We need a small linear slide for our lab machines. It moves sensors, lenses and sample holders, and nothing we have is short enough. I want two builds of it: one driven by a motor, and one turned by the fingers for set-up. Plan on 5,000 of each a year. The motor one should travel at least 90 mm and the hand one at least 130. The carriage takes up to 40 N across the travel, in any direction at its top face (that's our 4 kg payload), plus 10 N along it. The motor one does 4 mm/s with all that on, in steps of 0.01 mm or finer, and may run back and forth for a whole shift. Both must stay where they are with the power off or the fingers gone. Keep backlash under 0.3 mm. It's normal room air, but there are open samples nearby, so no exposed grease or oil.

Space is tight: 270 mm overall length for either build, and 32 mm wide and high, not counting the motor's leads. Keep the motor build under 450 g and the hand build under 150 g. They go on our base plates, which have M4 threads every 60 mm in a line. Payload plates have four M3 holes on 28 x 15 mm. The machine already has a two-phase stepper driver, 24 V and 1 A a phase at most, with a keyed four-way connector at 2 mm pitch.

People reach into these machines, so a 30 N knock on the far end of the motor must not shift it. Service has to be able to take out the moving parts and the motor while the slide's base stays bolted down. The host has guards, and its stop circuit cuts the supply.

# The design

**1. The loads decide how much drive is needed**

With the base down, 40 N on dry plastic at a friction of 0.2 drags 8 N, so the drive pushes 18 N. A side load is worse. Acting 22 mm up, with its reaction about 5 mm up, 40 N makes a roll moment of 40 x 17 = 680 N mm. Over runners 21 mm apart, that puts 32 N on one lip and 32 N on the opposite track. Drag becomes 0.2 x (40 + 32 + 32) = 21 N, and the drive must push 31 N.

**2. A fine thread holds the load without a brake**

A belt would run back under 10 N when the power goes, so it needs a brake. So does a steep 5 mm lead on a 5 mm screw: its lead angle of 20° exceeds the friction angle of about 13°. M5 x 0.8 has 3.3° and locks itself.

- 300 rpm x 0.8 mm gives 4 mm/s, and a 1.8° step moves 0.004 mm.
- The thread takes 0.65 N mm per newton, so 31 N needs 20 N mm.
- The price is about 20% efficiency, and 181 turns for the full hand stroke.

**3. One channel rail, carried along its length by the host**

Two steel rods held at their ends are the alternative. At 5 mm diameter they sag 20 x 156³ / (48 x 200,000 x 30.7) = 0.26 mm under 40 N. At 6 mm they still sag 0.19 mm over the hand build's 180 mm. At 8 mm they are stiff enough, but the pair weighs 131 g at 166 mm, which takes the motor build to about 480 g. At 200 mm the pair alone weighs 158 g.

An extruded 6063-T6 channel, 27 x 9 mm, weighs about 50 g at 166 mm and 60 g at 200 mm. Its tracks take weight, its lips take lift and roll, and its side walls take yaw. The 1.2 mm lips overhang 3.1 mm, and 32 N over a 35.5 mm carriage bends them to about 12 MPa. A ridge 4 mm high in the floor gives depth for M2.5 threads and sinks the M4 heads.

**4. The carriage traps its nut but does not grip it**

The acetal base slides dry, with 0.15 mm at each side and 0.3 mm under the lips. Mould and extrusion together stray 0.25 mm, so a closer fit could bind. A glass-filled nylon top closes over a 9 mm square acetal nut.

The nut floats 0.4 mm to each side and at least 0.5 mm up or down. That is more than the carriage's own play, so side loads reach the rail and not the screw. Lengthwise it has only 0.06 mm, because nut and pocket are both machined there.

The top face stands 22 mm above the rail's underside, 0.5 mm above the coupling.

**5. A 28 mm motor on a metal flange**

A 35 mm frame breaks the 32 mm limit. A 20 mm frame holds only 20 to 40 N mm, and less when turning. The NEMA 11 holds 120 N mm and gives about 60 at 300 rpm, against the 20 needed.

It dissipates 2 x 1² x 4.7 = 9.4 W, so its flange is die-cast aluminium and leads heat into the rail. Two M2.5 screws at 0.4 N m clamp with 0.4 / (0.2 x 0.0025) = 800 N each. An upward knock tips the flange about its sole's front edge and asks 30 x 71.5 / 4.5 / 2 = 240 N of each. A sideways knock turns the flange about the outer edge of the rail's end with 30 x 62 = 1,900 N mm. Friction under the two screws holds 2 x 800 x 0.15 x 13.5 = 3,200 N mm.

**6. Thrust goes to the far support**

A bellows coupling cannot carry thrust, and a bearing between coupling and carriage would cost length. So each screw is fixed in its far support. Screw, carriage and support then draw out as one cartridge.

- **Motor screw.** At holding torque the thrust is 120 / 0.65, about 180 N. That is half the static rating (350 N) of a 694ZZ bearing, and the usual limit for pure thrust on one so small is a quarter, 88 N. The working 31 N is within it, a run into a stop at 1 A is not: the current must come down or the bearing must change. One way, its outer ring rests on a 1 mm lip. The other way, it rests on a steel retainer, held by two M1.6 screw heads standing in holes of the support: 90 / (3 x 0.9) = 33 MPa on the nylon. A press fit alone would creep.
- **Support on rail.** Friction under its two screws holds 2 x 800 x 0.15 = 240 N. Brass sleeves keep the clamping force off the plastic.
- **Hand screw.** Fingers on a stop give about 100 N. A 1.5 mm wall takes it, through a plastic bush from outside and a loose washer from inside. Their thrust faces are only 4.3 mm across, to turn lightly. Working torque is about 32 N mm, or 6.4 N at the rim of a 10 mm head. The head's set screw is 2.5 mm long and ends 0.5 mm inside the rim. One of 4 mm would stand 1 mm proud and could cut the fingers that turn the head; one flush at its middle would still have its edges proud of the round head.

**7. Lengths and stops**

- Motor build: 51 motor + 11 flange + 166 rail + 10 support = 238 mm. Travel is 166 − 17 − 10 − 35.5 = 103.5 mm.
- Hand build: 21 overhang + 10 + 200 + 10 = 241 mm. Travel is 200 − 20 − 35.5 = 144.5 mm.

The 17 mm is two tongues on the flange, which stop the carriage about 1 mm short of the coupling. The axis homes against a stop at 0.3 A. A turning motor slips at about 130 N at 1 A, so homing gives about 0.3 x 130 = 39 N.

**Making, at 5,000 of each build**

- Rails: one extrusion, sawn, drilled and tapped.
- Strip under the motor build's rail: 1 mm aluminium sheet, punched.
- End supports and bearing support: one PA6-GF30 mould, 15,000 shots a year. The bearing support is then conditioned to room moisture and bored.
- Carriage bases, tops and nut blanks: moulded. Nut and nut pocket are finished by machining.
- Flange: die-cast A380, with sole, motor face and pilot machined.
- Lead screws: stainless 304, cold formed, threads rolled.
- Bushes and thrust washer (acetal), head and retainer (stainless 303): turned.
- Bought: motor with leads and plug, bellows coupling (0.4 N m), ball bearing, screws, inserts, sleeves, washers, shim.

Only the motor has leads, and it stands still, so no cable flexes.

**Assembly and service**

1. Melt the inserts into the carriage bases. Press sleeves, bushes and bearing into the supports.
2. Wind the nut onto its screw and close the carriage round it.
3. On the hand build, put the shim and the thrust washer on the journal. Fit the far support and tighten the end screw home. On the motor build, add the retainer and its lock screws.
4. Screw the motor to its flange first, since the lower screws face the rail.
5. Screw the flange to the rail. Fit the coupling and tighten its hidden clamp through a hole in the flange's top.
6. Slide in the cartridge, screw it down from above and tighten the second clamp. On the hand build, add the drive support and the head.
7. Lay the strip under the motor build's rail as the slide is bolted down; the host's three M4 screws hold both.

**Check against the brief**

- Travel: met, 103.5 and 144.5 mm against 90 and 130.
- 40 N across and 10 N along at 4 mm/s: met by calculation, 20 N mm of about 60.
- Step: met, 0.004 mm against 0.01.
- Holding without power: met, by the thread, 3.3° against a friction angle of 13°.
- Backlash under 0.3 mm: to be tested on both builds. The estimate is up to 0.25 mm, including the thread's own clearance. The motor screw's ball bearing adds its axial play, a figure still to be got from its maker; from 0.3 − 0.25 = 0.05 mm up, a bearing with less play is needed. The hand screw's end play comes on top, and 0.06 mm of it would take that build to 0.31 mm. Its shim therefore leaves 0.03 mm at most: 0.25 + 0.03 = 0.28 mm. The screw's free turning must be tested too, once washer, wall and bush have swollen in room air. Steps of 0.02 mm can leave as little as 0.01 mm, so these three must take up room moisture before the shim is picked.
- Whole-shift running: to be tested, for nut wear and motor temperature.
- No exposed grease: met. The far support's ball bearing is shielded, and the motor's own are inside its housing.
- Size: met, 238 and 241 mm long against 270, at most 29 wide and 29 high against 32, the motor build's strip included.
- Mass: met by estimate, about 410 g (with its strip) against 450, and 125 g against 150. Both are to be weighed, the bought motor first, as it makes up 280 g.
- 30 N knock: met, 240 N against 800 N a screw upward, and 1,900 against 3,200 N mm sideways.
- Base plate, payload plate and driver: met for the M4 holes, 60 mm apart, the M3 holes, on 28 x 15 mm, and the current, 1 A a phase. The plug is a keyed four-way JST PH at 2 mm pitch; the brief names no make, so the buyer must say whether it mates. The motor's underside is level with the rail's, and would touch a base plate that runs on beneath it. A 1 mm aluminium strip under the motor build's rail lifts the motor clear; it adds 27 x 166 x 1 x 0.0027 = 12 g.
- Service with the rail in place: missed within the brief's length. It needs about 50 mm free beyond the far support and 20 mm behind the motor, to draw the units out, and the brief's length leaves 270 − 238 = 32 mm. Can the buyer give that room? Every screw involved is driven from above.

Trade-offs I accept:

- The carriage has 0.3 mm of play up and down, and as much sideways.
- The motor screw's drive end is carried only by the coupling and the motor's bearings.
- The shim on the hand screw is picked for each screw, in steps of 0.02 mm, which slows assembly.
- With its strip, the motor build's top face stands 23 mm above the host's plate, and the hand build's 22 mm.
- A payload plate must overhang the carriage by less than 17 mm towards the motor, whose flange is taller.
- With the slide on its side, each 10 mm by which the payload's centre stands above the top face adds 40 x 10 / 21 x 2 x 0.2 = 8 N of drag.

**Open points**

The model below doesn't have these yet:

- A way to draw the units out within the brief's length: holds up the release of both builds.
- A lower motor current, or a far bearing that takes 180 N of thrust: holds up the motor build.

Room for service is the buyer's to answer first. Without it, the carriage needs another way off the rail, which has to be worked out before either is released.

design.py (build123d, millimetres) builds the pieces and their assembly, and ends with product, the parts list, where each made piece names the folder of its shop programs. Its other words: bodies: what moves as one, the first standing still; joins: how the copies of a body hold; joints: a tree, each at 0 in the pose drawn; stops: copies that meet at the end of a range; couples: gears, screws, belts and cables; cables: drawn only; order: each copy with the way it comes from, and how far; show: about six seconds of the product at work; stands: false if it is held, hung or bolted down; mounted: what a wall, door or bench holds; carries: the load of its use; yearly: how many are made in a year; spec: the ratings, loads, sizes and flows of such a product; drives: what moves each axis; tools: tool points with their payload. Part 1 of 2:

FILE: design.py
"""Miniature lead screw slide on a 27 mm channel rail, in its two builds: with a stepper motor, and for hand drive."""

from math import radians, sqrt, tan

from build123d import *


DRAFT = 0.6  # degrees, on all mouldings
SLOPE = tan(radians(DRAFT))
CAST_DRAFT, CORE_DRAFT = 1.5, 3  # degrees, outside and inside the die casting
STOCK = 0.3  # on moulded and cast faces that are machined
PLAY = 0.15  # on each side of a moulding in its guide; the mould strays 0.1 and the extrusion 0.15 in all
LEAD_IN, ROOT_R = 0.3, 0.6  # chamfer where pieces go together; radius in inside corners
AXIS_Z = 14  # screw centre above the base

# Rail
RAIL_W, RAIL_H = 27, 9
RAIL_WALL, RAIL_FOOT_CHAMFER = 1.4, 1.5
RAIL_EDGE_R, RAIL_R = 0.8, 0.4
LIP_GAP, LIP_T = 18, 1.2
RIDGE_Z = 4
RIDGE_W, RIDGE_FOOT_W, TRACK_Z = 16.4, 17.6, 2
CHANNEL_W, LIP_Z = RAIL_W - 2 * RAIL_WALL, RAIL_H - LIP_T
MOTOR_RAIL_L, MOTOR_RAIL_FIRST = 166, 30
HAND_RAIL_L, HAND_RAIL_FIRST = 200, 41
RAIL_PITCH, RAIL_HOLES = 60, 3
STRIP_T = 1  # under the motor rail, to lift the motor clear of the host's plate
RAIL_HOLE_D, RAIL_BORE_D, RAIL_BORE_Z = 4.5, 8, 1.1  # for M4 low head screws, DIN 7984; a straight key reaches them once the lead screw is drawn, a ball-end one at any time

# End supports
SUPPORT_T, SUPPORT_W, SUPPORT_H = 10, 27, 20.5
EAR_SLOT_W, FOOT_HOLE_Y, FOOT_HOLE_D = 3.8, 8.5, 3.6
POCKET_WALL, POCKET_FLOOR, POCKET_TOP, POCKET_Y = 1, 1.5, 10.5, 5.6
NOSE_L, NOSE_CHAMFER = 10, 0.5
DECK_Z = 5.2  # underside of the tongues and of the carriage, clear of the screw heads
NOSE_W, NOSE_TOP = CHANNEL_W - 2 * PLAY, LIP_Z - 0.2  # a slip fit under the lips
GUSSET_Y, GUSSET_T, GUSSET_TOP, GUSSET_TIP, GUSSET_R = LIP_GAP / 2 - PLAY, 1.4, 16.5, 8.5, 0.2
NOSE_SCREW_X, NOSE_SCREW_Y = 5, 5  # two from above in each nose; their heads pass beside the lead screw
LIMITER_D, LIMITER_L, NOSE_HOLE_D = 4, 2.5, 2.8  # brass sleeves, which keep those screws' force off the plastic
NOSE_FLOOR = RIDGE_Z + LIMITER_L + NOSE_SCREW_X * SLOPE  # level with the sleeves
BOSS_D, BOSS_L = 12.9, 2  # round the lead screw, between the gussets
PASSAGE_D, RECESS_D = 5.8, 9
SEAT_D, SEAT_X, SEAT_L = 7.8, 2, 4.5  # as moulded, for a bush
BUSH_D, BUSH_CHAMFER, KNURL_DEPTH = SEAT_D + 0.1, 0.2, 0.15  # the knurl's crests stand 0.1 higher, and crush as it goes in
HUB_D, HUB_L = 4.3, 0.3  # the thrust faces of far bush and thrust washer, small for a light turn
# The hand screw thrusts on a wall in its far support: through the bush from outside, and through a loose washer, sunk in the boss, from inside.
THRUST_WALL, THRUST_RECESS_D = 1.5, 8.5
THRUST_D, THRUST_BORE, THRUST_L = 8, 3.2, 1.7
THRUST_X = SEAT_X - THRUST_WALL - THRUST_L
CORING_W, CORING_Z, CORING_H, CORING_FLOOR = 7, 2, 4.5, 2.5

# The motor screw's fixed bearing, a 694ZZ. Its outer ring is pressed against a lip, with a retainer behind it;
# the heads of two lock screws in the retainer stand in holes of the support, above and below.
BEARING_D, BEARING_L, BEARING_PRESS = 11, 4, 0.05  # the moulding has taken up room moisture before it is bored, so that the seat stays tight
BEARING_LIP_D, BEARING_LIP_T = 9.4, 1
BEARING_X = BEARING_LIP_T - BOSS_L
RETAINER_X = BEARING_X + BEARING_L
RETAINER_BORE, RETAINER_L, RETAINER_AF, RETAINER_CHAMFER, RETAINER_PLAY = 6.6, 5, 9.8, 0.3, 0.1
CLAMP_ROOM = 0.2  # by which seat and journal end short of the bearing's rings
LOCK_X, LOCK_HOLE_D = SUPPORT_T / 2, 3.05

# Motor flange
FLANGE_T, FLANGE_WALL, FLANGE_EDGE_R, FLANGE_GUSSET_T = 11, 3, 1.2, 2
FLANGE_PILOT_D, FLANGE_PILOT_L, FLANGE_HOLE_D = 22.05, 2, 2.9  # for the NEMA 11 face
FLANGE_BORE_D = 15.6
CORNER_DEPTH, CORNER_FROM, CORNER_R = 3, 8.9, 2
KEY_HOLE_D, KEY_HOLE_X, KEY_HOLE_Y, KEY_HOLE_DEPTH = 4.8, -6, 7, 11
SIGHT_SLOT_W, SIGHT_SLOT_L, SIGHT_SLOT_DEPTH = 2.5, 3.8, 6.6
TONGUE_L, TONGUE_W = 17, 3  # stop the carriage short of the coupling
SPOT_D, SPOT_Z = 5, 5.5  # sinks the nose screws' heads under the coupling

# Carriage
CARRIAGE_L, CARRIAGE_W, CARRIAGE_TOP, CARRIAGE_R = 35.5, 22, 22, 2
PLATE_T, PLATE_EDGE_R = 3, 0.5
LOAD_HOLE_D, LOAD_PITCH_X, LOAD_PITCH_Y = 3.4, 28, 15  # for M3
LOAD_NUT_SLOT = 5.6  # under each of those holes, open to the side: keeps an M3 nut, ISO 4032, from turning
JOIN_PITCH_X, JOIN_PITCH_Y = 15, 17
JOIN_HOLE_D, JOIN_BORE_D, JOIN_BORE_L = 1.8, 3.3, 2.2
POST_W, POST_L, POST_SLOT_W, HOUSE_WALL = 4, 19.2, 1.9, 2
CHANNEL_D = 6  # round the screw
PEG_D, PEG_L, PEG_Y, PEG_BOSS_D = 2, 2, 7, 3.6
SHELF_Z, SHELF_CHAMFER = 10, 1
NECK_W, RUNNER_W, RUNNER_CHAMFER, RUNNER_R = 12.4, 2.6, 0.5, 1
FOOT_W, FOOT_BOTTOM, FOOT_TOP = CHANNEL_W - 2 * PLAY, TRACK_Z, LIP_Z - 2 * PLAY
# Nothing clamps the nut: it follows the screw by 0.4 to each side and 0.5 up or down, and the carriage has 0.15 and 0.3 in the rail.
# It thrusts on the base's pocket alone, whose length is milled as its own is; the top's pocket is longer.
NUT_S, NUT_L, NUT_CHAMFER, NUT_END_CHAMFER = 9, 12, 1, 0.7
NUT_PLAY, NUT_END_PLAY = 0.8, 0.06  # across and along the screw
NUT_POCKET_L, NUT_POCKET_W = NUT_L + NUT_END_PLAY, NUT_S + NUT_PLAY
NUT_POCKET_R, NUT_POCKET_DEPTH = 1.1, 5.7

# Lead screws, M5 x 0.8, rolled
SCREW_D, LEAD, BLANK_D = 5, 0.8, 4.48
RUN_OUT = 2 * LEAD  # from the thread's end to a shoulder
JOURNAL_D, SHOULDER_D, SHOULDER_L = 4, 6, 1  # motor screw
HAND_JOURNAL_D, FAR_BUSH_BORE, END_PLAY = 3, 3.2, 0.03  # the shim is picked for each screw, in steps of 0.02, to leave this end play at most
SCREW_CHAMFER, JOURNAL_CHAMFER = 0.3, 0.15
DRIVE_BUSH_BORE = 5.3  # both bushes' bores are as reamed, and close to a running fit as they are pressed in
FLAT_L, FLAT_DEPTH = 4, 0.5  # under the head's set screw
HEAD_D, HEAD_L, HEAD_BORE, HEAD_CHAMFER = 10, 6, 5.05, 0.3
OVERHANG, HEAD_ANGLE = 21, 30

# Stepper motor, NEMA 11
MOTOR_S, MOTOR_L, MOTOR_REBATE, MOTOR_CAP_L, MOTOR_CAP_NOTCH = 28, 51, 1.5, 3, 5
MOTOR_PITCH, MOTOR_THREAD_D, MOTOR_THREAD_L = 23, 2.5, 2.5  # a screw may enter by 2 and no more
PILOT_D, PILOT_L = 22, 1.5
SHAFT_D, SHAFT_L, SHAFT_FLAT, SHAFT_FLAT_L = 5, 20, 4.5, 15
DIMPLE_L, DIMPLE_W, DIMPLE_DEPTH, DIMPLE_X, DIMPLE_PITCH = 4, 10, 1.2, -5.5, 39.5
ROTOR_D, ROTOR_GAP, ROTOR_L, MAGNET_D, MAGNET_L = 15, 0.15, 32, 13, 2
POLES, POLE_W, POLE_GAP, COIL_BORE, COIL_D, END_TURN_L = 8, 3, 1, 17, 24, 2.5
MOTOR_BEARING_D, MOTOR_BEARING_L = 13, 4  # two of size 695
TIE_D, TIE_L, TIE_HEAD_D, TIE_HEAD_L, TIE_SOCKET = 2, 44, 3.8, 2, 1.5
WIRE_D, WIRE_PITCH, WIRE_X, WIRE_Z = 1.1, 1.4, -41, 4  # 26 AWG
PLUG_L, PLUG_W, PLUG_H, PLUG_PITCH, PLUG_X, PLUG_Y = 6.8, 9.8, 4.5, 2, -30, 21.8  # JST PH
GROMMET_L, GROMMET_H, GROMMET_T = 8, 3.6, 1

# Bellows coupling
COUPLING_D, COUPLING_END, CLAMP_L, COLLAR_L = 15, 16, 4, 3
BELLOWS_D, BELLOWS_ROOT_D, BELLOWS_L, BELLOWS_RIBS, BELLOWS_RIB_T = 14, 10, 9, 6, 0.8
BELLOWS_WALL, SPIGOT_D, SPIGOT_L, SHAFT_GAP = 0.15, 8, 2, 1.5  # the gap outlasts a shaft that is 1 too long
SLIT_W, CLAMP_SCREW_Y, CLAMP_SEAT_Z = 0.6, 5.2, 1.5
COUPLING_L = 2 * (CLAMP_L + COLLAR_L) + BELLOWS_L

# Standard parts: thread, length, head diameter, head height, socket
JOIN_SCREW = (1.6, 8, 3, 1.6, 1.5)
CLAMP_SCREW = (1.6, 5, 3, 1.6, 1.5)
MOTOR_SCREW = (2.5, 10, 4.5, 2.5, 2)
LOCK_SCREW = (1.6, 2.5, 3, 1.6, 1.5)
BUTTON_SCREW = (2.5, 6, 4.7, 1.4, 1.5)
FLANGE_NOSE_SCREW = (2.5, 5, 4.7, 1.4, 1.5)
HAND_END_SCREW = (2, 5, 3.8, 2, 1.5)
PITCHES = {1.6: 0.35, 2: 0.4, 2.5: 0.45}
HEAD_SCREW = (2.5, 2.5, 1.3)  # thread, length, socket; it ends inside the head's rim, away from the fingers
INSERT_L, INSERT_WALL = 3, 0.5
MOTOR_END_WASHER, HAND_END_WASHER, SHIM = (2.7, 6, 0.5), (2.2, 5, 0.3), (3, 6, 0.5)  # bore, outside, thickness
INNER_RING_D, SHIELD_SINK, OUTER_RING_BORE, RING_CHAMFER = 6.2, 0.3, 9.4, 0.15

# Where things stand
MOTOR_CARRIAGE_X, HAND_CARRIAGE_X = 69, 132
HAND_SLIDE_X, HAND_SLIDE_Y, HAND_SLIDE_ANGLE = -16, -64, -3.2

# Each screw is located both ways in its far support, between its shoulder and a washer that its end screw holds tight
MOTOR_SCREW_START = SHAFT_L - FLANGE_T + SHAFT_GAP
MOTOR_JOURNAL_L = BEARING_L - CLAMP_ROOM
MOTOR_SCREW_L = MOTOR_RAIL_L + BEARING_X + MOTOR_JOURNAL_L - MOTOR_SCREW_START
DRIVE_JOURNAL_L = COUPLING_END + 0.5 - MOTOR_SCREW_START
MOTOR_THREAD_END = MOTOR_SCREW_L - MOTOR_JOURNAL_L - SHOULDER_L - RUN_OUT
HAND_SCREW_START = -SUPPORT_T - OVERHANG
HAND_JOURNAL_L = SHIM[2] + THRUST_L + THRUST_WALL + SEAT_L + 2 * HUB_L + END_PLAY
HAND_SHOULDER_X = THRUST_X - HUB_L - END_PLAY / 2 - SHIM[2]
HAND_SCREW_L = HAND_RAIL_L + HAND_SHOULDER_X + HAND_JOURNAL_L - HAND_SCREW_START
HAND_PLAIN_L = -HAND_SCREW_START
HAND_THREAD_START = HAND_PLAIN_L + RUN_OUT

BELOW = (Align.CENTER, Align.CENTER, Align.MAX)
ABOVE = (Align.CENTER, Align.CENTER, Align.MIN)
TURNED = Plane.XZ  # profiles of round pieces are (radius, z)


def both_sides(half):
    """A symmetric outline from its right half."""
    return [*half, *[(-p[0], *p[1:]) for p in reversed(half)]]


def nearest(sketch, points):
    """The sketch's corners at these points and at their mirror images."""
    return [sketch.vertices().sort_by_distance((x, y, 0))[0] for x, y in both_sides(points)]


def across(x):
    """The plane across the rail at x, with its origin on the screw's axis."""
    return Plane((x, 0, AXIS_Z), x_dir=(0, 1, 0), z_dir=(1, 0, 0))


# Rail outline: y, z, corner radius
RAIL_OUTLINE = both_sides([
    (RAIL_W / 2 - RAIL_FOOT_CHAMFER, 0, RAIL_EDGE_R), (RAIL_W / 2, RAIL_FOOT_CHAMFER, RAIL_EDGE_R), (RAIL_W / 2, RAIL_H, RAIL_EDGE_R),
    (LIP_GAP / 2, RAIL_H, RAIL_R), (LIP_GAP / 2, LIP_Z, RAIL_R), (CHANNEL_W / 2, LIP_Z, RAIL_R), (CHANNEL_W / 2, TRACK_Z, RAIL_R),
    (RIDGE_FOOT_W / 2, TRACK_Z, RAIL_R), (RIDGE_W / 2, RIDGE_Z, RAIL_R)])


def rail_section():
    with BuildSketch() as section:
        Polygon(*[p[:2] for p in RAIL_OUTLINE], align=None)
        for y, z, radius in RAIL_OUTLINE:
            fillet(section.vertices().sort_by_distance((y, z, 0))[0], radius)
    return section.sketch


def nose_screws(x):
    return [(x, -NOSE_SCREW_Y), (x, NOSE_SCREW_Y)]


def rail_threads(length):
    """Where a rail is tapped for the nose screws."""
    return nose_screws(NOSE_SCREW_X) + nose_screws(length - NOSE_SCREW_X)


def rail(length, first_hole):
    with BuildPart() as part:
        extrude(Plane.YZ * rail_section(), amount=length)
        with Locations(*[(first_hole + k * RAIL_PITCH, 0, RIDGE_Z) for k in range(RAIL_HOLES)]):
            CounterBoreHole(RAIL_HOLE_D / 2, RAIL_BORE_D / 2, RIDGE_Z - RAIL_BORE_Z)
        with Locations(*[(x, y, RIDGE_Z) for x, y in rail_threads(length)]):
            Hole(BUTTON_SCREW[0] / 2, RIDGE_Z)
    return part.part


def make_motor_rail():
    return rail(MOTOR_RAIL_L, MOTOR_RAIL_FIRST)


def make_hand_rail():
    return rail(HAND_RAIL_L, HAND_RAIL_FIRST)


def make_rail_strip():
    """Lies under the motor rail; the host's screws pass through both."""
    with BuildPart() as part:
        Box(MOTOR_RAIL_L, RAIL_W, STRIP_T, align=(Align.MIN, Align.CENTER, Align.MIN))
        with Locations(*[(MOTOR_RAIL_FIRST + k * RAIL_PITCH, 0, STRIP_T) for k in range(RAIL_HOLES)]):
            Hole(RAIL_HOLE_D / 2, STRIP_T)
    return part.part


def nose(way, length, draft, gusset_t, root_r):
    """The plate that slides in under the rail's lips, and its two gussets; it points along way * x. Its sole is still to be made flat."""
    sole = RIDGE_Z - 2 * STOCK
    plate = [(RIDGE_FOOT_W / 2, sole), (RIDGE_FOOT_W / 2 + NOSE_CHAMFER, DECK_Z), (NOSE_W / 2, DECK_Z), (NOSE_W / 2, NOSE_TOP - NOSE_CHAMFER), (NOSE_W / 2 - NOSE_CHAMFER, NOSE_TOP)]
    gusset = [(GUSSET_Y, NOSE_TOP), (GUSSET_Y, GUSSET_TOP + 1), (GUSSET_Y - gusset_t, GUSSET_TOP + 1), (GUSSET_Y - gusset_t, NOSE_FLOOR)]
    with BuildPart() as part:
        with BuildSketch(Plane.YZ) as section:
            Polygon(*both_sides(plate + gusset), align=None)
            fillet(nearest(section, gusset[-1:]), root_r)
        extrude(amount=way * length, taper=draft)
        # Lead-in on the tongues' corners, and under the sole's end
        tip, side = way * length, NOSE_W / 2
        with BuildSketch():
            Polygon((tip, side - 2 * NOSE_CHAMFER), (tip, side), (tip - way * 3 * NOSE_CHAMFER, side), align=None)
            mirror(about=Plane.XZ)
        extrude(amount=RAIL_H, dir=(0, 0, 1), mode=Mode.SUBTRACT)
        rise = RIDGE_Z + NOSE_CHAMFER
        with BuildSketch(Plane.XZ):
            Polygon((way * (NOSE_L - rise), 0), (way * NOSE_L, rise), (way * (NOSE_L + 1), rise + NOSE_CHAMFER), (way * (TONGUE_L + 1), DECK_Z), (way * (TONGUE_L + 1), 0), align=None)
            Polygon((0, GUSSET_TOP), (way * NOSE_L, GUSSET_TIP), (way * TONGUE_L, GUSSET_TIP), (way * TONGUE_L, SUPPORT_H), (0, SUPPORT_H), align=None)
        extrude(amount=RAIL_W, both=True, mode=Mode.SUBTRACT)
    return part.part


def make_end_support():
    """The origin is on the base, in the face that meets the rail's end; the nose points to -x."""
    mouth = Plane((SUPPORT_T / 2, SUPPORT_W / 2, 0), x_dir=(1, 0, 0), z_dir=(0, -1, 0))
    with BuildPart() as part:
        with BuildSketch(Plane.XZ):
            Polygon((0, 0), (SUPPORT_T, 0), (SUPPORT_T, SUPPORT_H - SUPPORT_T * SLOPE), (0, SUPPORT_H), align=None)
        extrude(amount=SUPPORT_W / 2, both=True)
        # Pockets for the heads of two M3 foot screws, and slots over them for the key
        with BuildSketch(mouth):
            with Locations((0, (POCKET_FLOOR + POCKET_TOP) / 2)):
                RectangleRounded(SUPPORT_T - 2 * POCKET_WALL, POCKET_TOP - POCKET_FLOOR, 0.6)
        pocket = extrude(amount=SUPPORT_W / 2 - POCKET_Y, taper=DRAFT, mode=Mode.PRIVATE)
        flare = (SUPPORT_W / 2 - FOOT_HOLE_Y) * SLOPE
        with BuildSketch(Plane((SUPPORT_T / 2, 0, POCKET_TOP - 1))):
            with BuildLine():
                Polyline((EAR_SLOT_W / 2, FOOT_HOLE_Y), (EAR_SLOT_W / 2 + flare, SUPPORT_W / 2), (-EAR_SLOT_W / 2 - flare, SUPPORT_W / 2), (-EAR_SLOT_W / 2, FOOT_HOLE_Y))
                ThreePointArc((-EAR_SLOT_W / 2, FOOT_HOLE_Y), (0, FOOT_HOLE_Y - EAR_SLOT_W / 2), (EAR_SLOT_W / 2, FOOT_HOLE_Y))
            make_face()
        slot = extrude(amount=SUPPORT_H, dir=(0, 0, 1), mode=Mode.PRIVATE)
        add([pocket, slot], mode=Mode.SUBTRACT)
        mirror([pocket, slot], about=Plane.XZ, mode=Mode.SUBTRACT)
        with Locations((SUPPORT_T / 2, FOOT_HOLE_Y, 0), (SUPPORT_T / 2, -FOOT_HOLE_Y, 0)):
            Cylinder(FOOT_HOLE_D / 2, POCKET_FLOOR + 1, align=ABOVE, mode=Mode.SUBTRACT)
        # Nose, with a flat sole and holes for the sleeves, and the boss between its gussets
        add(nose(-1, NOSE_L, DRAFT, GUSSET_T, GUSSET_R))
        Box(NOSE_L, RAIL_W, RIDGE_Z, align=(Align.MAX, Align.CENTER, Align.MIN), mode=Mode.SUBTRACT)
        with Locations(*[(x, y, RIDGE_Z) for x, y in nose_screws(-NOSE_SCREW_X)]):
            Cylinder(LIMITER_D / 2, LIMITER_L + 1, align=ABOVE, mode=Mode.SUBTRACT)
        with BuildSketch(across(0)):
            Circle(BOSS_D / 2)
            Rectangle(2 * GUSSET_Y - GUSSET_T, AXIS_Z - DECK_Z, align=(Align.CENTER, Align.MAX))
        extrude(amount=-BOSS_L, taper=DRAFT)
        # Outer recess, bush seat, passage through the wall, and the thrust washer's recess
        mouth_x, wall_x = SEAT_X + SEAT_L, SEAT_X - THRUST_WALL
        with BuildSketch(Plane.XY.offset(AXIS_Z)):
            Polygon((-BOSS_L, 0), (SUPPORT_T, 0), (SUPPORT_T, RECESS_D / 2 + (SUPPORT_T - mouth_x) * SLOPE), (mouth_x + (RECESS_D - SEAT_D) / 2, RECESS_D / 2),
                    (mouth_x, SEAT_D / 2), (SEAT_X, SEAT_D / 2), (SEAT_X, PASSAGE_D / 2), (wall_x, PASSAGE_D / 2 + THRUST_WALL * SLOPE),
                    (wall_x, THRUST_RECESS_D / 2), (-BOSS_L, THRUST_RECESS_D / 2 + (wall_x + BOSS_L) * SLOPE), align=None)
        revolve(axis=Axis((0, 0, AXIS_Z), (1, 0, 0)), mode=Mode.SUBTRACT)
        with BuildSketch(Plane.YZ.offset(SUPPORT_T)):
            with Locations((0, CORING_Z + CORING_H / 2)):
                RectangleRounded(CORING_W, CORING_H, 1)
        extrude(amount=CORING_FLOOR - SUPPORT_T, taper=DRAFT, mode=Mode.SUBTRACT)
    return part.part


def make_bearing_support():
    """The end support's moulding, drilled for the lock screws' heads and bored for the ball bearing and its retainer."""
    seat, guide, step = (BEARING_D - BEARING_PRESS) / 2, (BEARING_D + RETAINER_PLAY) / 2, RETAINER_X - CLAMP_ROOM
    with BuildPart() as part:
        add(make_end_support())
        with Locations((LOCK_X, 0, SUPPORT_H)):
            Hole(LOCK_HOLE_D / 2, SUPPORT_H)
        with BuildSketch(Plane.XY.offset(AXIS_Z)):
            Polygon((-BOSS_L, 0), (SUPPORT_T, 0), (SUPPORT_T, guide + LEAD_IN), (SUPPORT_T - LEAD_IN, guide), (step, guide), (step, seat),
                    (BEARING_X, seat), (BEARING_X, BEARING_LIP_D / 2), (-BOSS_L, BEARING_LIP_D / 2), align=None)
        revolve(axis=Axis((0, 0, AXIS_Z), (1, 0, 0)), mode=Mode.SUBTRACT)
    return part.part


def make_bearing_retainer():
    """Stands behind the bearing's outer ring; each of its two flats is tapped for a lock screw."""
    with BuildPart() as part:
        add(ring(RETAINER_BORE, BEARING_D, RETAINER_L))
        chamfer(part.edges().filter_by(GeomType.CIRCLE), RETAINER_CHAMFER)
        Box(RETAINER_AF, 2 * BEARING_D, RETAINER_L, align=ABOVE, mode=Mode.INTERSECT)
        with Locations(Location((0, 0, LOCK_X - RETAINER_X), (0, 90, 0))):
            Cylinder(LOCK_SCREW[0] / 2, BEARING_D, mode=Mode.SUBTRACT)
    return part.part


def flange_casting():
    """The motor flange as it leaves the die, with stock on its motor face, in its pilot seat and under its sole."""
    face, slope, core_slope = -FLANGE_T - STOCK, tan(radians(CAST_DRAFT)), tan(radians(CORE_DRAFT))
    with BuildPart() as part:
        with BuildSketch(across(face)):
            RectangleRounded(MOTOR_S, MOTOR_S, FLANGE_EDGE_R)
        extrude(amount=-face, taper=CAST_DRAFT)
        # The corners step back for the heads of the motor screws
        with BuildSketch(across(-CORNER_DEPTH)):
            with GridLocations(2 * CORNER_FROM + SUPPORT_T, 2 * CORNER_FROM + SUPPORT_T, 2, 2):
                RectangleRounded(SUPPORT_T, SUPPORT_T, CORNER_R)
        extrude(amount=CORNER_DEPTH, taper=-CAST_DRAFT, mode=Mode.SUBTRACT)
        # Nose, cut back to two tongues that run on under the lips
        add(nose(1, TONGUE_L, CAST_DRAFT, FLANGE_GUSSET_T, ROOT_R))
        inner = NOSE_W / 2 - TONGUE_W
        with BuildSketch():
            Polygon(*[(x, y) for y, x in both_sides([(inner, NOSE_L), (inner + (TONGUE_L - NOSE_L) * slope, TONGUE_L)])], align=None)
        extrude(amount=SUPPORT_H, dir=(0, 0, 1), mode=Mode.SUBTRACT)
        # Room for the coupling
        room, bore = FLANGE_PILOT_D / 2 - STOCK, FLANGE_BORE_D / 2
        with BuildSketch(Plane.XY.offset(AXIS_Z)) as core:
            Polygon((face, 0), (NOSE_L, 0), (NOSE_L, bore + NOSE_L * slope), (0, bore), (-FLANGE_WALL, bore + FLANGE_WALL * core_slope),
                    (-FLANGE_WALL, room + (face + FLANGE_WALL) * core_slope), (face, room), align=None)
            fillet(core.vertices().sort_by_distance((-FLANGE_WALL, room, 0))[0], ROOT_R)
        revolve(axis=Axis((0, 0, AXIS_Z), (1, 0, 0)), mode=Mode.SUBTRACT)
    return part.part


def make_motor_flange():
    """The origin is on the base, in the face that meets the rail's end; the nose points to +x."""
    with BuildPart() as part:
        add(flange_casting())
        # Sole, and the seats of the nose screws
        Box(TONGUE_L, RAIL_W, RIDGE_Z, align=(Align.MIN, Align.CENTER, Align.MIN), mode=Mode.SUBTRACT)
        with Locations(*[(x, y, SUPPORT_H) for x, y in nose_screws(NOSE_SCREW_X)]):
            CounterBoreHole(NOSE_HOLE_D / 2, SPOT_D / 2, SUPPORT_H - SPOT_Z, SUPPORT_H)
        # Motor face, pilot seat and holes for the motor screws
        with Locations(across(-FLANGE_T)):
            Box(2 * MOTOR_S, 2 * MOTOR_S, 2 * STOCK, align=BELOW, mode=Mode.SUBTRACT)
        with Locations(across(-FLANGE_T) * Rot(180, 0, 0)):
            CounterSinkHole(FLANGE_PILOT_D / 2, FLANGE_PILOT_D / 2 + LEAD_IN, FLANGE_PILOT_L, 90)
            with GridLocations(MOTOR_PITCH, MOTOR_PITCH, 2, 2):
                Hole(FLANGE_HOLE_D / 2, FLANGE_T)
        # Key holes over the hidden clamp, and a slot over the coupling's collar
        with BuildSketch(Plane.XY.offset(MOTOR_S)):
            with Locations((KEY_HOLE_X, KEY_HOLE_Y), (KEY_HOLE_X, -KEY_HOLE_Y)):
                Circle(KEY_HOLE_D / 2)
        extrude(amount=-KEY_HOLE_DEPTH, mode=Mode.SUBTRACT)
        with BuildSketch(Plane.XY.offset(MOTOR_S)):
            SlotOverall(2 * SIGHT_SLOT_L, SIGHT_SLOT_W)
        extrude(amount=-SIGHT_SLOT_DEPTH, mode=Mode.SUBTRACT)
    return part.part


def nut_pocket(length, width, bay_w):
    """The nut's pocket as moulded and the two cored bays beside it, as they lie in the carriage's joint face."""
    wall_x = length / 2 + HOUSE_WALL
    bay = CARRIAGE_L / 2 - HOUSE_WALL - wall_x
    with BuildSketch(Plane.XY.offset(AXIS_Z)) as sketch:
        RectangleRounded(length, width, NUT_POCKET_R - STOCK)
        with GridLocations(2 * wall_x + bay, 0, 2, 1):
            RectangleRounded(bay, bay_w, 0.4)
    return sketch.sketch


def pocket_mouth(length):
    """The outer edge of the lead-in round the nut's pocket."""
    with BuildSketch(Plane.XY.offset(AXIS_Z)) as sketch:
        RectangleRounded(length + 2 * LEAD_IN, NUT_POCKET_W + 2 * LEAD_IN, NUT_POCKET_R)
    return sketch.sketch


def make_carriage_top():
    """The origin is on the base, under the carriage's middle."""
    under, pocket_l = CARRIAGE_TOP - PLATE_T, NUT_POCKET_L + 2 * LEAD_IN
    block_l = (CARRIAGE_L - JOIN_PITCH_X + POST_W) / 2
    with BuildPart() as part:
        with BuildSketch(Plane.XY.offset(under)):
            RectangleRounded(CARRIAGE_L, CARRIAGE_W, CARRIAGE_R)
        extrude(amount=PLATE_T)
        fillet(part.edges().group_by(Axis.Z)[-1], PLATE_EDGE_R)
        # House over the nut, with two locating pegs; a block at each end, forked under the joining screws' heads and slotted for the payload's nuts
        with BuildSketch(Plane.XY.offset(under)) as spine:
            Rectangle(JOIN_PITCH_X, NECK_W)
            with GridLocations(0, 2 * PEG_Y, 1, 2):
                Circle(PEG_BOSS_D / 2)
            with GridLocations(CARRIAGE_L - block_l, 0, 2, 1):
                RectangleRounded(block_l, POST_L, 0.4)
            fillet([v for v in spine.vertices() if abs(v.Y) < PEG_Y + 0.1], ROOT_R)
            with GridLocations(JOIN_PITCH_X, JOIN_PITCH_Y + POST_W, 2, 2):
                SlotCenterToCenter(POST_W, POST_SLOT_W, rotation=90, mode=Mode.SUBTRACT)
            with GridLocations(LOAD_PITCH_X, LOAD_PITCH_Y, 2, 2):
                RegularPolygon(LOAD_NUT_SLOT / 2, 6, major_radius=False, rotation=30, mode=Mode.SUBTRACT)
            with GridLocations(LOAD_PITCH_X, LOAD_PITCH_Y + LOAD_NUT_SLOT, 2, 2):
                Rectangle(LOAD_NUT_SLOT, LOAD_NUT_SLOT, mode=Mode.SUBTRACT)
        extrude(amount=AXIS_Z - under, taper=DRAFT)
        with Locations((0, PEG_Y, AXIS_Z), (0, -PEG_Y, AXIS_Z)):
            Cylinder(PEG_D / 2, PEG_L, align=BELOW)
        chamfer(part.edges().group_by(Axis.Z)[0], LEAD_IN)
        extrude(nut_pocket(pocket_l, NUT_POCKET_W, CHANNEL_D + 0.4), amount=under - AXIS_Z, taper=DRAFT, mode=Mode.SUBTRACT)
        extrude(pocket_mouth(pocket_l), amount=1.5 * LEAD_IN, taper=45, mode=Mode.SUBTRACT)
        with Locations(across(0)):
            Cylinder(CHANNEL_D / 2, CARRIAGE_L, mode=Mode.SUBTRACT)
        with Locations((0, 0, CARRIAGE_TOP)):
            with GridLocations(LOAD_PITCH_X, LOAD_PITCH_Y, 2, 2):
                Hole(LOAD_HOLE_D / 2, PLATE_T)
            with GridLocations(JOIN_PITCH_X, JOIN_PITCH_Y, 2, 2):
                CounterBoreHole(JOIN_HOLE_D / 2, JOIN_BORE_D / 2, JOIN_BORE_L, CARRIAGE_TOP - AXIS_Z)
    return part.part


def carriage_plan(width, radius):
    """An outline whose ends lean back from the middle, for draft."""
    with BuildSketch() as sketch:
        end = CARRIAGE_L / 2 - width / 2 * SLOPE
        Polygon(*both_sides([(end, -width / 2), (CARRIAGE_L / 2, 0), (end, width / 2)]), align=None)
        fillet([v for v in sketch.vertices() if abs(v.Y) > 1], radius)
    return sketch.sketch


def tunnel():
    """The room between the runners, over the rail's ridge."""
    half = [(FOOT_W / 2 - RUNNER_W, FOOT_BOTTOM), (FOOT_W / 2 - RUNNER_W - RUNNER_CHAMFER, DECK_Z)]
    with BuildSketch() as sketch:
        Polygon(*both_sides(half), align=None)
        fillet(nearest(sketch, half[1:]), ROOT_R)
    return sketch.sketch


def base_moulding():
    """The sliding foot, with a shelf above the rail's lips; the origin is on the base, under its middle."""
    foot, shelf, neck, c = FOOT_W / 2, CARRIAGE_W / 2, NECK_W / 2, RUNNER_CHAMFER
    with BuildPart() as part:
        extrude(Plane.XY.offset(FOOT_BOTTOM) * carriage_plan(FOOT_W, RUNNER_R), amount=RAIL_H - FOOT_BOTTOM)
        extrude(Plane.XY.offset(RAIL_H) * carriage_plan(CARRIAGE_W, CARRIAGE_R), amount=AXIS_Z - RAIL_H)
        # Grooves for the lips, and the tunnel over the rail's ridge
        roots = [(neck, SHELF_Z - PLAY), (neck, FOOT_TOP + PLAY)]
        with BuildSketch(Plane.YZ) as grooves:
            Polygon((foot, FOOT_TOP - c), (foot, SHELF_Z + SHELF_CHAMFER + foot - shelf), (shelf - SHELF_CHAMFER, SHELF_Z), *roots,
                    (LIP_GAP / 2 - PLAY, FOOT_TOP), (foot - c, FOOT_TOP), align=None)
            Polygon((foot - c, FOOT_BOTTOM), (foot, FOOT_BOTTOM), (foot, FOOT_BOTTOM + c), align=None)
            mirror(about=Plane.YZ)
            fillet(nearest(grooves, roots), ROOT_R)
            add(tunnel())
        extrude(amount=CARRIAGE_L, both=True, mode=Mode.SUBTRACT)
        extrude(nut_pocket(NUT_POCKET_L - 2 * STOCK, NUT_POCKET_W - 2 * STOCK, NUT_S), amount=FOOT_TOP - AXIS_Z, taper=DRAFT, mode=Mode.SUBTRACT)
        extrude(pocket_mouth(NUT_POCKET_L), amount=-1.5 * (LEAD_IN + STOCK), taper=45, mode=Mode.SUBTRACT)
        with Locations(across(0)):
            Cylinder(CHANNEL_D / 2, CARRIAGE_L, mode=Mode.SUBTRACT)
        with Locations((0, 0, AXIS_Z)):
            with GridLocations(JOIN_PITCH_X, JOIN_PITCH_Y, 2, 2):
                Hole(JOIN_SCREW[0] / 2 + INSERT_WALL, INSERT_L + 0.2)
            with GridLocations(0, 2 * PEG_Y, 1, 2):
                CounterSinkHole(PEG_D / 2 + PLAY, PEG_D / 2 + PLAY + LEAD_IN, PEG_L + 0.4, 90)
    return part.part


def make_carriage_base():
    """The moulding, with the nut's pocket milled to size."""
    with BuildPart() as part:
        add(base_moulding())
        with BuildSketch(Plane.XY.offset(AXIS_Z)):
            RectangleRounded(NUT_POCKET_L, NUT_POCKET_W, NUT_POCKET_R)
        extrude(amount=-NUT_POCKET_DEPTH, mode=Mode.SUBTRACT)
    return part.part


def nut_moulding():
    """The lead nut's blank, with a cored hole and stock on its upper end."""
    with BuildPart() as part:
        with BuildSketch() as section:
            Rectangle(NUT_S, NUT_S)
            chamfer(section.vertices(), NUT_CHAMFER)
        extrude(amount=NUT_L / 2 + STOCK, taper=DRAFT)
        mirror(about=Plane.XY)
        split(bisect_by=Plane.XY.offset(-NUT_L / 2))
        chamfer(part.edges().group_by(Axis.Z)[0], NUT_END_CHAMFER)
        chamfer(part.edges().group_by(Axis.Z)[-1], NUT_END_CHAMFER + STOCK)
        cored, mouth = (SCREW_D - LEAD - STOCK) / 2, (SCREW_D + LEAD_IN) / 2
        with Locations((0, 0, NUT_L / 2 + STOCK)):
            CounterSinkHole(cored, mouth + STOCK, NUT_L, 90)
        with Locations(Location((0, 0, -NUT_L / 2), (180, 0, 0))):
            CounterSinkHole(cored, mouth, NUT_L, 90)
    return part.part


def make_lead_nut():
    """Faced to length and tapped M5; it finds its own place across the pocket, so that side loads go to the rail."""
    with BuildPart() as part:
        add(nut_moulding())
        split(bisect_by=Plane.XY.offset(NUT_L / 2), keep=Keep.BOTTOM)
        Cylinder(SCREW_D / 2, NUT_L, mode=Mode.SUBTRACT)
    return part.part


def end_hole(screw):
    """Depths of the thread and of the drilled hole for a lead screw's end screw."""
    return screw[1] + 0.5, screw[1] + 2


def far_end(length, journal_d, journal_l, screw):
    """Profile of a lead screw's far end: the tapped hole from its point outward, then the journal down to its shoulder."""
    tapped, drilled = end_hole(screw)
    major, core, journal, c = screw[0] / 2, (screw[0] - PITCHES[screw[0]]) / 2, journal_d / 2, JOURNAL_CHAMFER
    return [(0, length - drilled - core * tan(radians(20))), (core, length - drilled), (core, length - tapped), (major, length - tapped), (major, length),
            (journal - c, length), (journal, length - c), (journal, length - journal_l)]


def turned(profile):
    with BuildPart() as part:
        with BuildSketch(TURNED):
            Polygon(*profile, align=None)
        revolve(axis=Axis.Z)
    return part.part


def make_motor_screw():
    """The ball bearing is a push fit on its far journal, against an upset shoulder; the coupling carries its drive end."""
    c, shoulder = SCREW_CHAMFER, MOTOR_SCREW_L - MOTOR_JOURNAL_L
    neck = [(SHOULDER_D / 2, shoulder), (SHOULDER_D / 2, shoulder - SHOULDER_L), (BLANK_D / 2, shoulder - SHOULDER_L - LEAD), (BLANK_D / 2, MOTOR_THREAD_END), (SCREW_D / 2, MOTOR_THREAD_END)]
    drive_end = [(SCREW_D / 2, DRIVE_JOURNAL_L + (SCREW_D - JOURNAL_D) / 2), (JOURNAL_D / 2, DRIVE_JOURNAL_L), (JOURNAL_D / 2, c), (JOURNAL_D / 2 - c, 0)]
    return turned([(0, 0), *far_end(MOTOR_SCREW_L, JOURNAL_D, MOTOR_JOURNAL_L, BUTTON_SCREW), *neck, *drive_end])


def make_hand_screw():
    """Its far journal is smaller than the thread's core; its drive end is plain."""
    c = SCREW_CHAMFER
    neck = [(SCREW_D / 2, HAND_THREAD_START), (BLANK_D / 2, HAND_THREAD_START), (BLANK_D / 2, HAND_PLAIN_L + LEAD), (SCREW_D / 2, HAND_PLAIN_L)]
    with BuildPart() as part:
        add(turned([(0, 0), *far_end(HAND_SCREW_L, HAND_JOURNAL_D, HAND_JOURNAL_L, HAND_END_SCREW), (SCREW_D / 2, HAND_SCREW_L - HAND_JOURNAL_L),
                    *neck, (SCREW_D / 2, c), (SCREW_D / 2 - c, 0)]))
        with Locations((FLAT_DEPTH - SCREW_D / 2, 0, HEAD_L / 2)):
            Box(SCREW_D, SCREW_D, FLAT_L, align=(Align.MAX, Align.CENTER, Align.CENTER), mode=Mode.SUBTRACT)
    return part.part


def bush(bore, hub_l):
    """Its outside has a straight knurl."""
    with BuildPart() as part:
        Cylinder(BUSH_D / 2, SEAT_L, align=ABOVE)
        chamfer(part.edges().group_by(Axis.Z)[0], BUSH_CHAMFER)
        with Locations((0, 0, SEAT_L / 2)):
            Cylinder(HUB_D / 2, SEAT_L + 2 * hub_l)
        with Locations(Location((0, 0, -hub_l), (180, 0, 0))):
            CounterSinkHole(bore / 2, bore / 2 + JOURNAL_CHAMFER, SEAT_L + 2 * hub_l, 90)
    return part.part


def make_far_bush():
    return bush(FAR_BUSH_BORE, HUB_L)


def make_drive_bush():
    return bush(DRIVE_BUSH_BORE, 0)


def make_thrust_washer():
    """Lies loose on the hand screw's far journal; it has a hub on each face, so that it goes in either way round."""
    with BuildPart() as part:
        Cylinder(THRUST_D / 2, THRUST_L, align=ABOVE)
        with Locations((0, 0, THRUST_L / 2)):
            Cylinder(HUB_D / 2, THRUST_L + 2 * HUB_L)
            Hole(THRUST_BORE / 2)
    return part.part


def make_head():
    """A set collar with the outer sizes of DIN 705, 5 x 10 x 6."""
    with BuildPart() as part:
        Cylinder(HEAD_D / 2, HEAD_L, align=ABOVE)
        Cylinder(HEAD_BORE / 2, HEAD_L, align=ABOVE, mode=Mode.SUBTRACT)
        chamfer(part.edges().filter_by(GeomType.CIRCLE), HEAD_CHAMFER)
        with Locations(Location((0, 0, HEAD_L / 2), (0, -90, 0))):
            Cylinder(HEAD_SCREW[0] / 2, HEAD_D, align=ABOVE, mode=Mode.SUBTRACT)
    return part.part


# The bought motor. Its pieces have their origin in the middle of its face, and the shaft points to +x.
FRONT_BEARING_X = -1 - MOTOR_BEARING_L
REAR_BEARING_X = MOTOR_CAP_L - MOTOR_L
ROTOR_X = (FRONT_BEARING_X + REAR_BEARING_X + MOTOR_BEARING_L) / 2
WIRE_XS = [WIRE_X - (k - 1.5) * WIRE_PITCH for k in range(4)]
PLUG_YS = [(k - 1.5) * PLUG_PITCH for k in range(4)]


def motor_section():
    with BuildSketch() as sketch:
        Rectangle(MOTOR_S, MOTOR_S)
        with GridLocations(MOTOR_S, MOTOR_S, 2, 2):
            Rectangle(2 * MOTOR_REBATE, 2 * MOTOR_REBATE, mode=Mode.SUBTRACT)
        fillet(sketch.vertices(), 0.4)
    return sketch.sketch


def make_motor_winding():
    """Eight coils, in two phases, round the stator's poles."""
    with BuildPart() as part:
        with Locations(Plane.YZ.offset(ROTOR_X)):
            Cylinder(COIL_D / 2, ROTOR_L + 2 * END_TURN_L)
            Cylinder(COIL_BORE / 2, ROTOR_L + 2 * END_TURN_L, mode=Mode.SUBTRACT)
            with PolarLocations(COIL_D / 2, POLES):
                Box(COIL_D - ROTOR_D, POLE_W, ROTOR_L, mode=Mode.SUBTRACT)
    return part.part


def make_motor_body():
    """Stator, with eight poles, and front cap."""
    with BuildPart() as part:
        extrude(Plane.YZ * motor_section(), amount=MOTOR_CAP_L - MOTOR_L)
        with Locations(Plane.YZ):
            Cylinder(PILOT_D / 2, PILOT_L, align=ABOVE)
            Cylinder(SHAFT_D / 2 + 0.5, 2 * MOTOR_L, mode=Mode.SUBTRACT)
            with GridLocations(MOTOR_PITCH, MOTOR_PITCH, 2, 2):
                Hole(MOTOR_THREAD_D / 2, MOTOR_THREAD_L)
        with Locations(Plane.YZ.offset(REAR_BEARING_X)):
            Cylinder(MOTOR_BEARING_D / 2, FRONT_BEARING_X + MOTOR_BEARING_L - REAR_BEARING_X, align=ABOVE, mode=Mode.SUBTRACT)
            with GridLocations(MOTOR_PITCH, MOTOR_PITCH, 2, 2):
                Cylinder(TIE_D / 2, TIE_L - MOTOR_CAP_L + TIE_HEAD_L + 0.3, align=ABOVE, mode=Mode.SUBTRACT)
        with Locations(Plane.YZ.offset(ROTOR_X)):
            Cylinder(ROTOR_D / 2 + ROTOR_GAP, ROTOR_L + 2 * END_TURN_L, mode=Mode.SUBTRACT)
            with PolarLocations(ROTOR_D / 2, POLES, start_angle=180 / POLES):
                Box(2 * (COIL_BORE - ROTOR_D), POLE_GAP, ROTOR_L + 2 * END_TURN_L, mode=Mode.SUBTRACT)
        add(make_motor_winding(), mode=Mode.SUBTRACT)
        for turn in range(0, 360, 90):
            with BuildSketch(Plane.XY.rotated((turn, 0, 0)).offset(MOTOR_S / 2)):
                with Locations((DIMPLE_X, 0), (DIMPLE_X - DIMPLE_PITCH, 0)):
                    RectangleRounded(DIMPLE_L, DIMPLE_W, 0.8)
            extrude(amount=-DIMPLE_DEPTH, mode=Mode.SUBTRACT)
        with Locations(*[Location((x, MOTOR_S / 2, WIRE_Z - AXIS_Z), (-90, 0, 0)) for x in WIRE_XS]):
            Hole(WIRE_D / 2 + 0.05, 2)
    return part.part


def make_motor_cap():
    with BuildPart() as part:
        extrude(Plane.YZ.offset(-MOTOR_L) * motor_section(), amount=MOTOR_CAP_L)
        with BuildSketch(Plane.YZ.offset(-MOTOR_L)):
            with GridLocations(MOTOR_S, MOTOR_S, 2, 2):
                RectangleRounded(2 * MOTOR_CAP_NOTCH, 2 * MOTOR_CAP_NOTCH, CORNER_R)
        extrude(amount=TIE_HEAD_L + 0.2, mode=Mode.SUBTRACT)
        with Locations(Plane.YZ.offset(REAR_BEARING_X)):
            Hole(SHAFT_D, 1)
            with GridLocations(MOTOR_PITCH, MOTOR_PITCH, 2, 2):
                Hole(TIE_D / 2 + 0.1, MOTOR_CAP_L)
    return part.part


def make_motor_rotor():
    """Two pole cups with the magnet between them, on a shaft with a flat; its 50 teeth are left off."""
    with BuildPart() as part:
        with Locations(Plane.YZ.offset(REAR_BEARING_X)):
            Cylinder(SHAFT_D / 2, SHAFT_L - REAR_BEARING_X, align=ABOVE)
        chamfer(part.edges().group_by(Axis.X)[-1], SCREW_CHAMFER)
        with Locations(Plane.YZ.offset(ROTOR_X)):
            Cylinder(MAGNET_D / 2, MAGNET_L)
        with Locations(Plane.YZ.offset(ROTOR_X - (ROTOR_L + MAGNET_L) / 4), Plane.YZ.offset(ROTOR_X + (ROTOR_L + MAGNET_L) / 4)):
            Cylinder(ROTOR_D / 2, (ROTOR_L - MAGNET_L) / 2)
        with Locations((SHAFT_L, SHAFT_FLAT - SHAFT_D / 2, 0)):
            Box(SHAFT_FLAT_L, SHAFT_D, SHAFT_D, align=(Align.MAX, Align.MIN, Align.CENTER), mode=Mode.SUBTRACT)
    return part.part


def make_motor_bearing():
    """Both rings and the balls as one."""
    return ring(SHAFT_D + 0.04, MOTOR_BEARING_D, MOTOR_BEARING_L)


def make_tie_screw():
    return cap_screw(TIE_D, TIE_L, TIE_HEAD_D, TIE_HEAD_L, TIE_SOCKET)


def make_grommet():
    """Grips the four leads where they leave the motor."""
    with BuildPart() as part:
        with BuildSketch(Plane.XZ.offset(-MOTOR_S / 2)):
            with Locations((WIRE_X, WIRE_Z - AXIS_Z)):
                RectangleRounded(GROMMET_L, GROMMET_H, 1)
            with Locations(*[(x, WIRE_Z - AXIS_Z) for x in WIRE_XS]):
                Circle(WIRE_D / 2, mode=Mode.SUBTRACT)
        extrude(amount=-GROMMET_T)
    return part.part


def make_plug():
    """Four-way housing with two keying ribs; the leads enter from -x."""
    with BuildPart() as part:
        Box(PLUG_L, PLUG_W, PLUG_H - 0.6, align=(Align.MIN, Align.CENTER, Align.MIN))
        with Locations((0, PLUG_YS[0], 0), (0, PLUG_YS[-1], 0)):
            Box(PLUG_L, 0.8, PLUG_H, align=(Align.MIN, Align.CENTER, Align.MIN))
        with Locations(*[(PLUG_L, y, PLUG_PITCH) for y in PLUG_YS]):
            Box(PLUG_L, 0.8, 0.8, mode=Mode.SUBTRACT)
        with Locations(*[(0, y, PLUG_PITCH) for y in PLUG_YS]):
            Box(3, 1.4, 1.4, mode=Mode.SUBTRACT)
    return part.part


# The bought coupling. Its pieces lie along z.
def make_bellows():
    pitch, outer, root = BELLOWS_L / BELLOWS_RIBS, BELLOWS_D / 2, BELLOWS_ROOT_D / 2
    with BuildPart() as part:
        with BuildSketch(TURNED):
            for wall, mode in ((0, Mode.ADD), (BELLOWS_WALL, Mode.SUBTRACT)):
                Rectangle(root - wall, BELLOWS_L, align=Align.MIN, mode=mode)
                with Locations(*[(outer / 2, (k + 0.5) * pitch) for k in range(BELLOWS_RIBS)]):
                    SlotOverall(outer - 2 * wall, BELLOWS_RIB_T - 2 * wall, mode=mode)
        revolve(axis=Axis.Z)
    return part.part


def make_coupling_collar():
    return ring(SPIGOT_D, COUPLING_D, COLLAR_L)


def coupling_clamp(bore):
    """Slit toward -y, with its screw from -x."""
    with BuildPart() as part:
        Cylinder(COUPLING_D / 2, CLAMP_L, align=ABOVE)
        chamfer(part.edges().filter_by(GeomType.CIRCLE), 0.2)
        Cylinder(SPIGOT_D / 2, CLAMP_L + SPIGOT_L, align=ABOVE)
        Cylinder(bore / 2, CLAMP_L + SPIGOT_L, align=ABOVE, mode=Mode.SUBTRACT)
        Box(SLIT_W, COUPLING_D, CLAMP_L + SPIGOT_L, align=(Align.CENTER, Align.MAX, Align.MIN), mode=Mode.SUBTRACT)
        with Locations(Location((-CLAMP_SEAT_Z, -CLAMP_SCREW_Y, CLAMP_L / 2), (0, -90, 0))):
            Cylinder(JOIN_BORE_D / 2, COUPLING_D, align=ABOVE, mode=Mode.SUBTRACT)
            Cylinder(JOIN_HOLE_D / 2, CLAMP_SEAT_Z, align=BELOW, mode=Mode.SUBTRACT)
            Cylinder(CLAMP_SCREW[0] / 2, COUPLING_D, align=BELOW, mode=Mode.SUBTRACT)
    return part.part


def make_shaft_clamp():
    return coupling_clamp(SHAFT_D)


def make_screw_clamp():
    return coupling_clamp(JOURNAL_D)


# Standard parts
def ring(bore, outside, length):
    with BuildPart() as part:
        Cylinder(outside / 2, length, align=ABOVE)
        Cylinder(bore / 2, length, align=ABOVE, mode=Mode.SUBTRACT)
    return part.part


def cap_screw(d, length, head_d, head_h, socket):
    with BuildPart() as part:
        Cylinder(d / 2, length, align=BELOW)
        Cylinder(head_d / 2, head_h, align=ABOVE)
        chamfer(part.edges().group_by(Axis.Z)[0] + part.edges().group_by(Axis.Z)[-1], d / 10)
        with BuildSketch(Plane.XY.offset(head_h)):
            RegularPolygon(socket / 2, 6, major_radius=False)
        extrude(amount=-0.55 * head_h, mode=Mode.SUBTRACT)
    return part.part


def set_screw(d, length, socket):
    with BuildPart() as part:
        Cylinder(d / 2, length, align=BELOW)
        chamfer(part.edges().group_by(Axis.Z)[0], 0.12 * d)
        with BuildSketch():
            RegularPolygon(socket / 2, 6, major_radius=False)
        extrude(amount=-0.4 * length, mode=Mode.SUBTRACT)
    return part.part


def button_screw(d, length, head_d, head_h, socket):
    rim, crown = (head_d / 2, 0.15 * head_h), (0.4 * d, head_h)
    with BuildPart() as part:
        with BuildSketch(TURNED):
            with BuildLine():
                Polyline(crown, (0, head_h), (0, -length), (0.4 * d, -length), (d / 2, d / 10 - length), (d / 2, 0), (head_d / 2, 0), rim)
                RadiusArc(rim, crown, -head_d / 2)
            make_face()
        revolve(axis=Axis.Z)
        with BuildSketch(Plane.XY.offset(head_h)):
            RegularPolygon(socket / 2, 6, major_radius=False)
        extrude(amount=-0.7 * head_h, mode=Mode.SUBTRACT)
    return part.part


def make_join_screw():
    return cap_screw(*JOIN_SCREW)


def make_clamp_screw():
    return cap_screw(*CLAMP_SCREW)


def make_flange_screw():
    return cap_screw(*MOTOR_SCREW)


def make_button_screw():
    return button_screw(*BUTTON_SCREW)


def make_flange_nose_screw():
    return button_screw(*FLANGE_NOSE_SCREW)


def make_hand_end_screw():
    return cap_screw(*HAND_END_SCREW)


def make_lock_screw():
    return cap_screw(*LOCK_SCREW)


def make_head_screw():
    return set_screw(*HEAD_SCREW)


def make_carriage_insert():
    with BuildPart() as part:
        Cylinder(JOIN_SCREW[0] / 2 + INSERT_WALL, INSERT_L, align=BELOW)
        Cylinder(JOIN_SCREW[0] / 2, INSERT_L, align=BELOW, mode=Mode.SUBTRACT)
    return part.part


def make_nose_sleeve():
    with BuildPart() as part:
        add(ring(NOSE_HOLE_D, LIMITER_D, LIMITER_L))
        chamfer(part.edges().group_by(Axis.Z)[0].sort_by(SortBy.RADIUS)[-1], BUSH_CHAMFER)
    return part.part


def make_motor_end_washer():
    return ring(*MOTOR_END_WASHER)


def make_hand_end_washer():
    return ring(*HAND_END_WASHER)


def make_shoulder_shim():
    return ring(*SHIM)


def make_inner_ring():
    with BuildPart() as part:
        add(ring(JOURNAL_D, INNER_RING_D, BEARING_L))
        chamfer(part.edges().filter_by(GeomType.CIRCLE).group_by(SortBy.RADIUS)[0], RING_CHAMFER)
    return part.part

def make_outer_ring():
    """With its balls and shields."""
    inner, land, outer, c = INNER_RING_D / 2 + 0.02, OUTER_RING_BORE / 2, BEARING_D / 2, RING_CHAMFER
    return turned([(land, 0), (outer - c, 0), (outer, c), (outer, BEARING_L - c), (outer - c, BEARING_L), (land, BEARING_L),
                   (land, BEARING_L - SHIELD_SINK), (inner, BEARING_L - SHIELD_SINK), (inner, SHIELD_SINK), (land, SHIELD_SINK)])


def on_axis(x, way=1):
    """A round piece on the screw's axis, its z along way * x and its -x upward."""
    return Pos(x, 0, AXIS_Z) * (Rot(0, 90, 0) if way > 0 else Rot(0, 90, 0) * Rot(180, 0, 0))


def grid(pitch_x, pitch_y):
    return [(i * pitch_x / 2, j * pitch_y / 2) for i in (-1, 1) for j in (-1, 1)]


HAND = Pos(HAND_SLIDE_X, HAND_SLIDE_Y, 0) * Rot(0, 0, HAND_SLIDE_ANGLE)
ON_STRIP = Pos(0, 0, STRIP_T)  # the motor build stands on its strip
MOTOR = ON_STRIP * Pos(-FLANGE_T, 0, AXIS_Z)
COUPLING_START = COUPLING_END - COUPLING_L
UPWARD = Rot(180, 0, 0)

if __name__ == "__main__":
    carriages = [ON_STRIP * Pos(MOTOR_CARRIAGE_X, 0, 0), HAND * Pos(HAND_CARRIAGE_X, 0, 0)]
    motor_far, hand_far, hand_drive = ON_STRIP * Pos(MOTOR_RAIL_L, 0, 0), HAND * Pos(HAND_RAIL_L, 0, 0), HAND * Rot(0, 0, 180)
    noses = [place * Pos(x, y, RIDGE_Z) for place in (motor_far, hand_drive, hand_far) for x, y in nose_screws(-NOSE_SCREW_X)]
    joins = [place * Pos(x, y, 0) for place in carriages for x, y in grid(JOIN_PITCH_X, JOIN_PITCH_Y)]
    corners = [MOTOR * Pos(0, y, z) * Rot(0, 90, 0) for y, z in grid(MOTOR_PITCH, MOTOR_PITCH)]
    motor_end, hand_end = motor_far * on_axis(RETAINER_X), hand_far * on_axis(HAND_SHOULDER_X + HAND_JOURNAL_L)
    clamps = [ON_STRIP * on_axis(COUPLING_START), ON_STRIP * on_axis(COUPLING_END, -1)]
    head = HAND * on_axis(HAND_SCREW_START) * Rot(0, 0, -HEAD_ANGLE)
    end_support, carriage_top, carriage_base, nut = make_end_support(), make_carriage_top(), make_carriage_base(), make_lead_nut()
    assembly = Compound(children=[
        ON_STRIP * make_motor_rail(),  # Motor rail-1
        HAND * make_hand_rail(),  # Hand rail-1
        Pos() * make_rail_strip(),  # Rail strip-1
        ON_STRIP * make_motor_flange(),  # Motor flange-1
        motor_far * make_bearing_support(),  # Bearing support-1
        *[place * end_support for place in (hand_drive, hand_far)],  # End support
        *[place * make_nose_sleeve() for place in noses],  # Nose sleeve
        *[place * Pos(0, 0, LIMITER_L) * make_button_screw() for place in noses],  # Nose screw
        *[ON_STRIP * Pos(x, y, SPOT_Z) * make_flange_nose_screw() for x, y in nose_screws(NOSE_SCREW_X)],  # Flange nose screw
        *[place * carriage_base for place in carriages],  # Carriage base
        *[place * carriage_top for place in carriages],  # Carriage top
        *[place * on_axis(0) * nut for place in carriages],  # Lead nut
        *[place * Pos(0, 0, AXIS_Z) * make_carriage_insert() for place in joins],  # Carriage insert
        *[place * Pos(0, 0, CARRIAGE_TOP - JOIN_BORE_L) * make_join_screw() for place in joins],  # Join screw
        ON_STRIP * on_axis(MOTOR_SCREW_START) * make_motor_screw(),  # Motor lead screw-1
        head * make_hand_screw(),  # Hand lead screw-1
        motor_far * on_axis(BEARING_X) * make_outer_ring(),  # Bearing outer ring-1
        motor_far * on_axis(BEARING_X) * make_inner_ring(),  # Bearing inner ring-1
        motor_end * make_motor_end_washer(),  # Motor end washer-1
        motor_end * Pos(0, 0, MOTOR_END_WASHER[2]) * make_button_screw(),  # Motor end screw-1
        motor_end * make_bearing_retainer(),  # Bearing retainer-1
        *[motor_far * Pos(LOCK_X, 0, AXIS_Z) * Rot(turn, 0, 0) * Pos(0, 0, RETAINER_AF / 2) * make_lock_screw() for turn in (0, 180)],  # Lock screw
        hand_far * on_axis(SEAT_X) * make_far_bush(),  # Far bush-1
        hand_drive * on_axis(SEAT_X) * make_drive_bush(),  # Drive bush-1
        hand_far * on_axis(THRUST_X) * make_thrust_washer(),  # Thrust washer-1
        hand_far * on_axis(HAND_SHOULDER_X) * make_shoulder_shim(),  # Shoulder shim-1
        hand_end * make_hand_end_washer(),  # Hand end washer-1
        hand_end * Pos(0, 0, HAND_END_WASHER[2]) * make_hand_end_screw(),  # Hand end screw-1
        head * make_head(),  # Head-1
        head * Pos(FLAT_DEPTH - SCREW_D / 2 - HEAD_SCREW[1], 0, HEAD_L / 2) * Rot(0, -90, 0) * make_head_screw(),  # Head screw-1
        MOTOR * make_motor_body(),  # Motor body-1
        MOTOR * make_motor_winding(),  # Motor winding-1
        MOTOR * make_motor_cap(),  # Motor cap-1
        MOTOR * make_grommet(),  # Lead grommet-1
        MOTOR * make_motor_rotor(),  # Motor rotor-1
        *[ON_STRIP * on_axis(x - FLANGE_T) * make_motor_bearing() for x in (FRONT_BEARING_X, REAR_BEARING_X)],  # Motor bearing
        *[place * Pos(0, 0, TIE_HEAD_L + 0.2 - MOTOR_L) * UPWARD * make_tie_screw() for place in corners],  # Tie screw
